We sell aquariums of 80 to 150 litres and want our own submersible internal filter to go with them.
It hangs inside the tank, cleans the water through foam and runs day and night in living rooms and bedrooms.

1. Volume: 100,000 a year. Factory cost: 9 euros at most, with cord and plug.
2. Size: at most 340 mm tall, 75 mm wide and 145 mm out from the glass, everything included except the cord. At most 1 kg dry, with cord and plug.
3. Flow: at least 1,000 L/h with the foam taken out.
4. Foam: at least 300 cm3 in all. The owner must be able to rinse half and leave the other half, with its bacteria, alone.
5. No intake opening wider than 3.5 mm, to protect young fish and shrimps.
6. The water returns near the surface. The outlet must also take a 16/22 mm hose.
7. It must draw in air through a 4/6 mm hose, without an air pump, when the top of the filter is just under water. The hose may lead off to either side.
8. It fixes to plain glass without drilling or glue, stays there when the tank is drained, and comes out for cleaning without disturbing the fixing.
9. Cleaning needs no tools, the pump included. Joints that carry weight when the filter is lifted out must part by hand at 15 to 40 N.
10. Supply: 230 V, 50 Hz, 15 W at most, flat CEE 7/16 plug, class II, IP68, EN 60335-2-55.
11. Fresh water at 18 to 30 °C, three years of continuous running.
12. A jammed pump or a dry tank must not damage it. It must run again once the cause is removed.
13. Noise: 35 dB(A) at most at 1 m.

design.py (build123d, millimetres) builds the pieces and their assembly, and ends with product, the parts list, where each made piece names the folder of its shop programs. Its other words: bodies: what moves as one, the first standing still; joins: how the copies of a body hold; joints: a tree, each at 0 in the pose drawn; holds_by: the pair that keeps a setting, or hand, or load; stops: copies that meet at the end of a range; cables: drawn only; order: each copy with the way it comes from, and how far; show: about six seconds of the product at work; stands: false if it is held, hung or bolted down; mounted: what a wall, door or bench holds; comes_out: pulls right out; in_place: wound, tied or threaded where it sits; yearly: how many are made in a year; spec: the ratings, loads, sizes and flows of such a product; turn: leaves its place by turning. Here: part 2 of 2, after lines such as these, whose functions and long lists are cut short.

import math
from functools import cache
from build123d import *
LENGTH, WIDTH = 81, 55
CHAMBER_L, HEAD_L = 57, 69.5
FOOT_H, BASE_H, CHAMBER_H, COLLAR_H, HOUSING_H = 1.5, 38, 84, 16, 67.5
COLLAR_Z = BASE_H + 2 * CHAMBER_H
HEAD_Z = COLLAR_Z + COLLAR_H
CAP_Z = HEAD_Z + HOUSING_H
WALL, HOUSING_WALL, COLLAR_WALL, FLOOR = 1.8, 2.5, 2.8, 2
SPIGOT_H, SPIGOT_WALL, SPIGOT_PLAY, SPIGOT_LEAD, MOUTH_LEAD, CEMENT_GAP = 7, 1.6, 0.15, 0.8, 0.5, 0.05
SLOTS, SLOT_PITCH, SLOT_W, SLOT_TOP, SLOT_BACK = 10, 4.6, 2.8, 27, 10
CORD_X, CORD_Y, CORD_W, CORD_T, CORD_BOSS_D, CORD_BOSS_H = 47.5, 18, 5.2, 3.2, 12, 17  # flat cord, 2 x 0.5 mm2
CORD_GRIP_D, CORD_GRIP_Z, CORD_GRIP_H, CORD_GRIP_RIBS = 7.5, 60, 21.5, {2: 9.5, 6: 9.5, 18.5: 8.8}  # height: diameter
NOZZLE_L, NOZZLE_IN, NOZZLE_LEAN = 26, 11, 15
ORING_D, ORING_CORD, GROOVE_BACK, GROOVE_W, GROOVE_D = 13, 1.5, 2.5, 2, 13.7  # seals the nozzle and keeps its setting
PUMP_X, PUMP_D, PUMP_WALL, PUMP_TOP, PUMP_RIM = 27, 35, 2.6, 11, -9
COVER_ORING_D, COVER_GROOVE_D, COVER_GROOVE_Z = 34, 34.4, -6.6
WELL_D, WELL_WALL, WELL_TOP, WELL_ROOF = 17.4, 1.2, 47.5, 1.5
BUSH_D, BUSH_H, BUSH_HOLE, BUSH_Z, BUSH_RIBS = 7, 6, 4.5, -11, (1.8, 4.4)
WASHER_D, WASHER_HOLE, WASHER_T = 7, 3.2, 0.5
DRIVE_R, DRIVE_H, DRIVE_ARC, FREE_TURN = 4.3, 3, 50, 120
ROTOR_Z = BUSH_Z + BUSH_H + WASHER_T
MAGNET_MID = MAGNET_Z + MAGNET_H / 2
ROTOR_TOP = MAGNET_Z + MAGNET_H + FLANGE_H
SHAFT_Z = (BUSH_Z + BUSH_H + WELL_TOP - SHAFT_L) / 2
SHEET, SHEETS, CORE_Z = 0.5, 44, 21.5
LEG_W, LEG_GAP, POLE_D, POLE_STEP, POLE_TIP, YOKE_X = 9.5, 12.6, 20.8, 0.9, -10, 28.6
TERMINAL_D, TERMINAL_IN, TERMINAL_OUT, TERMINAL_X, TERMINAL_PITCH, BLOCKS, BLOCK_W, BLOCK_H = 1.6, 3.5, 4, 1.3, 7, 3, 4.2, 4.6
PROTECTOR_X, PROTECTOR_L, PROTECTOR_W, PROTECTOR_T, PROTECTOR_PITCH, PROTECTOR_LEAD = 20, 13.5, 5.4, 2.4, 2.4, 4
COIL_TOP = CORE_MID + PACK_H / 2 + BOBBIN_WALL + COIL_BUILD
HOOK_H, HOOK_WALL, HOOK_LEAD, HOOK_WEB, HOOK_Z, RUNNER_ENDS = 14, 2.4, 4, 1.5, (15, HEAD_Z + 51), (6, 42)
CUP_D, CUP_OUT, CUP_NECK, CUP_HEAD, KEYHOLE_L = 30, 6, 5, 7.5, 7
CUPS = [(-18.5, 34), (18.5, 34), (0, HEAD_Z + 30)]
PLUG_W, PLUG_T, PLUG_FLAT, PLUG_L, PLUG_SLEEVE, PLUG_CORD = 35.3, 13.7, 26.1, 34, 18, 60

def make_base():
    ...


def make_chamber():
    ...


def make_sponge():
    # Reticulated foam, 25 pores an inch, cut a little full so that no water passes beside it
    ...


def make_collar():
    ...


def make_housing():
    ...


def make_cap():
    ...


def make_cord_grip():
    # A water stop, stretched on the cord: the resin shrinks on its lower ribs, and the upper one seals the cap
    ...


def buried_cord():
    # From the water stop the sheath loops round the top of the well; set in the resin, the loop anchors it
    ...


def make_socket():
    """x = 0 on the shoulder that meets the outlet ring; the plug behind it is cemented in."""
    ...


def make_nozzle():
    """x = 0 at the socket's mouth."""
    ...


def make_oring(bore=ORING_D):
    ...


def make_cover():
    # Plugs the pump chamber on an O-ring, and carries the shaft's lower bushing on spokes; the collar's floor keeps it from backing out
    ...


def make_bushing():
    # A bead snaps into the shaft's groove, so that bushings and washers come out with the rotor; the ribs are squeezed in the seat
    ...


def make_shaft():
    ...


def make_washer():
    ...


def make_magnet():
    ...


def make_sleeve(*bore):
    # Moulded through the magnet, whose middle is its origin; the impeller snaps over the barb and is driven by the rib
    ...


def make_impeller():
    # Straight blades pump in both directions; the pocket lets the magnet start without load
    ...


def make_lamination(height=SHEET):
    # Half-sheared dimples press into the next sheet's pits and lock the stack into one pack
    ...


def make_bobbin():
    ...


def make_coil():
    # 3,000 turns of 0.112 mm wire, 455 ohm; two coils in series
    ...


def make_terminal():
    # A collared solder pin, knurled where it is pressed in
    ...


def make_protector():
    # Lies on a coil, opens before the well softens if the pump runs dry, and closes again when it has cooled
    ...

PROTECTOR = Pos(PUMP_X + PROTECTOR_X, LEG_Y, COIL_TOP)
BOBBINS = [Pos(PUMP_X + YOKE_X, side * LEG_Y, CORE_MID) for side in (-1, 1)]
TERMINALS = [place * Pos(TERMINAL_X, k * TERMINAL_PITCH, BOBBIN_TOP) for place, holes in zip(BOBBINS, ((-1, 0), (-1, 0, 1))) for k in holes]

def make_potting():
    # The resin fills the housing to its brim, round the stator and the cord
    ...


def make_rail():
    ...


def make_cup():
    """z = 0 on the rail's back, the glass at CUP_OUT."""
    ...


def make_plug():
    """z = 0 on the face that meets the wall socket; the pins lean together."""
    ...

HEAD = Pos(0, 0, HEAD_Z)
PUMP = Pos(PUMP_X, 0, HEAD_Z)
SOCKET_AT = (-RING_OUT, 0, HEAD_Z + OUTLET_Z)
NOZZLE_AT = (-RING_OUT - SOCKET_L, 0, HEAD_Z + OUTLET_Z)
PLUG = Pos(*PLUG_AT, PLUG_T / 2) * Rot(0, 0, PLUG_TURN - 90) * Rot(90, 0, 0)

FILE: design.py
if __name__ == "__main__":
    chamber, sponge, lamination, bobbin, coil, terminal = make_chamber(), make_sponge(), make_lamination(), make_bobbin(), make_coil(), make_terminal()
    bushing, washer, cup = make_bushing(), make_washer(), make_cup()
    assembly = Compound(children=[
        Pos() * make_rail(),  # Rail-1
        *[Pos(LENGTH, y, z) * Rot(0, 90, 0) * cup for y, z in CUPS],  # Suction cup
        Pos() * make_base(),  # Intake base-1
        *[Pos(0, 0, BASE_H + k * CHAMBER_H) * chamber for k in (0, 1)],  # Chamber
        *[Pos(0, 0, BASE_H + k * CHAMBER_H + FLOOR) * sponge for k in (0, 1)],  # Filter sponge
        Pos(0, 0, COLLAR_Z) * make_collar(),  # Collar-1
        HEAD * make_housing(),  # Motor housing-1
        Pos(0, 0, CAP_Z) * make_cap(),  # Cap-1
        HEAD * Pos(CORD_X, CORD_Y, CORD_GRIP_Z) * make_cord_grip(),  # Cord strain relief-1
        Pos(SOCKET_AT) * make_socket(),  # Outlet socket-1
        Pos(NOZZLE_AT) * Rot(-NOZZLE_LEAN, 0, 0) * make_nozzle(),  # Venturi nozzle-1
        Pos(NOZZLE_AT) * Pos(NOZZLE_IN - GROOVE_BACK, 0) * Rot(0, 90, 0) * make_oring(),  # O-ring-1
        *[PUMP * Pos(0, 0, CORE_Z + k * SHEET) * lamination for k in range(SHEETS)],  # Lamination
        *[HEAD * place * bobbin for place in BOBBINS],  # Bobbin
        *[HEAD * place * coil for place in BOBBINS],  # Coil
        *[HEAD * place * terminal for place in TERMINALS],  # Terminal
        HEAD * PROTECTOR * make_protector(),  # Thermal protector-1
        HEAD * make_potting(),  # Potting-1
        PUMP * make_cover(),  # Impeller cover-1
        PUMP * Pos(0, 0, COVER_GROOVE_Z) * make_oring(COVER_ORING_D),  # Cover O-ring-1
        PUMP * Pos(0, 0, BUSH_Z) * bushing,  # Bushing-1
        PUMP * Pos(0, 0, WELL_TOP + BUSH_H) * Rot(180, 0, 0) * bushing,  # Bushing-2
        PUMP * Pos(0, 0, SHAFT_Z) * make_shaft(),  # Shaft-1
        *[PUMP * Pos(0, 0, z) * washer for z in (ROTOR_Z - WASHER_T, ROTOR_TOP)],  # Thrust washer
        PUMP * Pos(0, 0, MAGNET_MID) * make_magnet(),  # Magnet-1
        PUMP * Pos(0, 0, MAGNET_MID) * make_sleeve(),  # Rotor sleeve-1
        PUMP * make_impeller(),  # Impeller-1
        PLUG * make_plug(),  # Mains plug-1
    ])

DARK, GREY = "#3a3d43 plastic", "#b4babd plastic"
AXIS = [PUMP_X, 0, HEAD_Z]
laminations = [f"Lamination-{k + 1}" for k in range(SHEETS)]
cups = [f"Suction cup-{k + 1}" for k in range(len(CUPS))]

terminals = [f"Terminal-{k + 1}" for k in range(len(TERMINALS))]
pins = {1: terminals[:2], 2: terminals[2:]}
start_1, finish_1, start_2, finish_2, live = [(HEAD * place * Pos(0, 0, TERMINAL_OUT - 1)).position for place in TERMINALS]
protector_leads = [(HEAD * PROTECTOR * Pos(side * PROTECTOR_PITCH / 2, -PROTECTOR_L / 2 - PROTECTOR_LEAD, PROTECTOR_T / 2)).position for side in (-1, 1)]
sheath = HEAD * buried_cord()
cord_end, cord_way = sheath @ 1, (PLUG * Pos(0, 0, -1)).position - PLUG.position


def lead(d, finish, start, end, arch=(0, 0, 0)):
    return {"d": d, "finish": finish, "through": [["filter", start, end - start + arch], ["filter", end, end - start - arch]]}


product = {
    "name": "Internal aquarium filter",
    "yearly": 100000,
    "pieces": {
        "Rail": {"folder": "rail", "material": "ABS", "finish": DARK},
        "Suction cup": {"folder": "suction_cup", "material": "TPE", "finish": "black rubber"},
        "Intake base": {"folder": "base", "material": "ABS", "finish": DARK},
        "Chamber": {"folder": "chamber", "material": "ABS", "finish": GREY},
        "Filter sponge": {"folder": "sponge", "material": "foam", "finish": "black foam"},
        "Collar": {"folder": "collar", "material": "ABS", "finish": DARK},
        "Motor housing": {"folder": "housing", "material": "ABS V0", "finish": GREY},
        "Cap": {"folder": "cap", "material": "ABS V0", "finish": DARK},
        "Cord strain relief": {"folder": "cord_grip", "material": "rubber EPDM", "finish": "black rubber"},
        "Outlet socket": {"folder": "socket", "material": "ABS", "finish": DARK},
        "Venturi nozzle": {"folder": "nozzle", "material": "ABS", "finish": DARK},
        "O-ring": {"bought": "ORING 13x1.5"},
        "Lamination": {"folder": "lamination", "material": "electrical steel M400-50A", "finish": "steel"},  # the strip is sold with an insulating coat on both faces
        "Bobbin": {"folder": "bobbin", "material": "PA6 V0", "finish": "white plastic"},
        "Coil": {"bought": "enamelled copper wire 0.112 mm, wound to 3000 turns, 115 V 5.5 W", "material": "copper", "finish": "copper", "grams": 23},
        "Terminal": {"folder": "terminal", "material": "brass C260", "finish": "tin"},
        "Thermal protector": {"bought": "bimetal thermal protector, opens at 65 C, self-resetting, 250 V 2 A, insulated leads", "material": "pbt", "finish": "white plastic", "grams": 1},
        "Potting": {"bought": "two-part epoxy potting resin, silica-filled, 0.6 W/mK", "material": "epoxy resin", "finish": "black plastic", "grams": 230},
        "Impeller cover": {"folder": "cover", "material": "ABS", "finish": DARK},
        "Cover O-ring": {"bought": "ORING 34x1.5"},
        "Bushing": {"folder": "bushing", "material": "rubber EPDM", "finish": "black rubber"},
        "Shaft": {"folder": "shaft", "material": "stainless steel 316", "finish": "stainless steel"},
        "Thrust washer": {"bought": "ptfe washer M3, 3.2 x 7 x 0.5", "material": "ptfe", "finish": "white plastic", "grams": 0.033},
        "Magnet": {"bought": "ferrite rotor magnet 16 x 8 x 25, two poles across", "material": "ferrite", "finish": "dark grey paint", "grams": 19},
        "Rotor sleeve": {"folder": "sleeve", "material": "acetal (POM)", "finish": "white plastic"},
        "Impeller": {"folder": "impeller", "material": "acetal (POM)", "finish": "white plastic"},
        "Mains plug": {"bought": "European flat mains plug 2.5 A, 1.5 m flat cord 2 x 0.5 mm2", "material": "pvc", "finish": "black plastic", "grams": 56},
    },
    "bodies": {
        "rail": ["Rail-1", *cups, "Mains plug-1"],
        "filter": ["Motor housing-1", "Cap-1", "Cord strain relief-1", "Collar-1", "Chamber-1", "Chamber-2", "Filter sponge-1", "Filter sponge-2",
                   "Intake base-1", "Outlet socket-1", *laminations, "Bobbin-1", "Bobbin-2", "Coil-1", "Coil-2", *terminals,
                   "Thermal protector-1", "Potting-1", "Impeller cover-1", "Cover O-ring-1", "Bushing-1", "Bushing-2", "Shaft-1", "Thrust washer-1", "Thrust washer-2"],
        "rotor": ["Rotor sleeve-1", "Magnet-1"],
        "impeller": ["Impeller-1"],
        "nozzle": ["Venturi nozzle-1", "O-ring-1"],
    },
    "joins": [
        *[[cup, "Rail-1", "snap"] for cup in cups],
        ["Chamber-1", "Intake base-1", "snap"], ["Chamber-2", "Chamber-1", "snap"], ["Collar-1", "Chamber-2", "snap"], ["Motor housing-1", "Collar-1", "snap"],
        # The cover holds by the friction of its O-ring, and is pulled out by its tab
        ["Cover O-ring-1", "Motor housing-1", "press"], ["Cover O-ring-1", "Impeller cover-1", "press"],
        ["Outlet socket-1", "Motor housing-1", "glue"], ["Cap-1", "Motor housing-1", "glue"],  # ABS solvent cement
        ["Cord strain relief-1", "Cap-1", "press"],
        ["Bushing-1", "Impeller cover-1", "press"], ["Bushing-2", "Motor housing-1", "press"], ["Shaft-1", "Bushing-1", "press"], ["Shaft-1", "Bushing-2", "press"],
        ["Rotor sleeve-1", "Magnet-1", "overmould"],
        ["Impeller-1", "Rotor sleeve-1", "snap"],
        *[[f"Filter sponge-{k}", f"Chamber-{k}", "press"] for k in (1, 2)],
        *[[upper, lower, "press"] for lower, upper in zip(laminations, laminations[1:])],
        *[[name, f"Bobbin-{k}", "press"] for k, names in pins.items() for name in names],
        *[[f"Coil-{k}", f"Bobbin-{k}", "linked"] for k in (1, 2)],
        ["Thermal protector-1", "Coil-2", "glue"],  # held by the coil's adhesive tape
        *[[name, "Potting-1", "glue"] for name in ("Motor housing-1", "Cord strain relief-1", "Bobbin-1", "Bobbin-2", *terminals, "Thermal protector-1", *laminations)],
    ],
    "joints": [
        # The hooks guide the first 12 mm; above that the column is free in the hand
        {"name": "lift", "type": "slide", "on": "rail", "moves": "filter", "at": [HEAD_L, 0, HOOK_Z[1]], "axis": [0, 0, 1], "range": [0, 260], "comes_out": True},
        {"name": "spin", "type": "hinge", "on": "filter", "moves": "rotor", "at": AXIS, "axis": [0, 0, 1]},
        {"name": "clutch", "type": "hinge", "on": "rotor", "moves": "impeller", "at": AXIS, "axis": [0, 0, 1], "range": [0, FREE_TURN], "holds_by": "load"},
        {"name": "nozzle", "type": "turn-slide", "on": "filter", "moves": "nozzle", "at": NOZZLE_AT, "axis": [-1, 0, 0],
         "range": {"slide": [0, NOZZLE_IN], "turn": [-180, 180]}, "comes_out": True, "holds_by": ["O-ring-1", "Outlet socket-1"]},
    ],
    "stops": [
        {"joint": "lift", "at": 0, "between": ["Motor housing-1", "Rail-1"]},
        *[{"joint": "clutch", "at": at, "between": ["Impeller-1", "Rotor sleeve-1"]} for at in (0, FREE_TURN)],
    ],
    "cables": [
        {"d": 4, "finish": "black rubber", "through": [
            ["filter", sheath @ 0, [0, 0, 1]], ["filter", [CORD_X, CORD_Y, CAP_Z + CORD_BOSS_H - 2], [0, 0, 1]], ["filter", [CORD_X + 12, CORD_Y + 5, CAP_Z + 20], [2, 1, 0]],
            ["filter", [LENGTH + 4, 40, CAP_Z - 5], [0, 0, -1]], ["rail", [LENGTH + 4, 50, 50], [0, 0, -1]], ["rail", (PLUG * Pos(0, 0, PLUG_L + PLUG_SLEEVE + PLUG_CORD)).position, cord_way]]},
        {"d": CORD_T, "finish": "black rubber", "through": [["filter", sheath @ (k / 10), sheath % (k / 10)] for k in range(11)]},  # the same cord, on edge in the resin
        lead(1.5, "brown plastic", cord_end, live, (0, 0, 20)),
        lead(1.2, "white plastic", protector_leads[0], live, (0, 0, 15)), lead(1.2, "white plastic", protector_leads[1], start_2, (0, 0, 8)),
        lead(1.2, "white plastic", finish_2, finish_1, (15, 0, 0)),  # finish to finish, so that the like coils' fields add round the core
        lead(1.5, "blue plastic", cord_end, start_1),
        *[lead(0.3, "copper", pin, Vector(PUMP_X + YOKE_X - 3, pin.Y + over, HEAD_Z + COIL_TOP))  # each coil's ends are wrapped and soldered on its own pins
          for pin, over in ((start_1, TERMINAL_PITCH / 2), (finish_1, 0), (start_2, TERMINAL_PITCH / 2), (finish_2, 0))],
    ],
    "order": [
        {"group": "stator", "steps": [
            {"put": laminations[:1]},
            *[{"put": [name], "from": [0, 0, 1], "travel": 5} for name in laminations[1:]],
            *[step for k in (1, 2) for step in (
                {"group": f"winding {k}", "steps": [{"put": [f"Bobbin-{k}"]}, {"put": pins[k], "from": [0, 0, 1], "travel": 10}, {"put": [f"Coil-{k}"], "in_place": "wound"}]},
                {"put": [f"@winding {k}"], "from": [-1, 0, 0], "travel": 45})],
            {"put": ["Thermal protector-1"], "from": [0, 0, 1], "travel": 10}]},
        {"group": "rotor", "steps": [
            {"put": ["Magnet-1"]}, {"put": ["Rotor sleeve-1"], "from": [0, 0, -1], "travel": 30},  # the sleeve is moulded through the magnet, not pushed in
            {"put": ["Impeller-1"], "from": [0, 0, -1], "travel": 20},
            {"put": ["Shaft-1"], "from": [0, 0, -1], "travel": 65},
            {"put": ["Thrust washer-1"], "from": [0, 0, -1], "travel": 10}, {"put": ["Thrust washer-2"], "from": [0, 0, 1], "travel": 10},
            {"put": ["Bushing-1"], "from": [0, 0, -1], "travel": 10}, {"put": ["Bushing-2"], "from": [0, 0, 1], "travel": 10}]},
        {"group": "cover", "steps": [{"put": ["Impeller cover-1"]}, {"put": ["Cover O-ring-1"], "from": [0, 0, 1], "travel": 10}]},
        {"group": "nozzle", "steps": [{"put": ["Venturi nozzle-1"]}, {"put": ["O-ring-1"], "from": [1, 0, 0], "travel": 10}]},
        {"group": "head", "steps": [
            {"put": ["Motor housing-1"]},
            {"put": ["@stator"], "from": [0, 0, 1], "travel": 60},
            {"put": ["Cord strain relief-1"], "from": [0, 0, 1], "travel": 25},  # on the cord, which is wedged behind its posts; the pouring jig holds it upright
            {"put": ["Potting-1"], "in_place": "poured"},
            {"put": ["Cap-1"], "from": [0, 0, 1], "travel": 25},  # comes down the cord once the resin is cured and tested
            {"put": ["@rotor"], "from": [0, 0, -1], "travel": 70},
            {"put": ["@cover"], "from": [0, 0, -1], "travel": 15},
            {"put": ["Outlet socket-1"], "from": [-1, 0, 0], "travel": 15},
            {"put": ["@nozzle"], "from": [-1, 0, 0], "travel": 15}]},
        {"group": "filter", "steps": [
            {"put": ["Intake base-1"]},
            *[{"put": [name], "from": [0, 0, 1], "travel": travel} for name, travel in (
                ("Chamber-1", 15), ("Filter sponge-1", 90), ("Chamber-2", 15), ("Filter sponge-2", 90), ("Collar-1", 15), ("@head", 25))]]},
        {"put": ["Rail-1"]},
        {"put": cups, "path": [[0, 0, -KEYHOLE_L], [10, 0, 0]]},
        {"put": ["@filter"], "path": [[0, 0, 40], [-30, 0, 0]]},
        {"put": ["Mains plug-1"], "from": [0, 0, 1], "travel": 20},  # its cord is threaded through cap and strain relief and soldered before the resin is poured
    ],

    "show": [
        {"move": {"nozzle.turn": -NOZZLE_LEAN}, "seconds": 0.7},
        {"move": {"spin": -FREE_TURN, "clutch": FREE_TURN}, "seconds": 0.5},
        {"move": {"spin": -1440}, "seconds": 2.5, "steady": True},
        {"move": {"lift": 40}, "seconds": 1.2},
        {"move": {"lift": 0, "nozzle.turn": 0}, "seconds": 1.2},
    ],
    "stands": False,
    "mounted": cups,

    "spec": {
        "volts": 230, "watts": 11, "ip": 68,  # class II; 0.08 A running, 0.13 A stalled
        "flows": [{"of": "water", "bar": 0.12, "in": start, "out": end} for start, end in (
            ([SLOT_BACK + 2, SLOT_PITCH / 2, SLOT_TOP / 2], [PUMP_X, 10, BASE_H - 1]),
            ([CHAMBER_L / 2, 10, BASE_H + CHAMBER_H - SPIGOT_H - 1], [PUMP_X, 10, BASE_H + CHAMBER_H - 1]),
            ([PUMP_X, 2, COLLAR_Z - SPIGOT_H], [NOZZLE_AT[0] - NOZZLE_L + 6, 0, NOZZLE_AT[2]]))],
    },
}
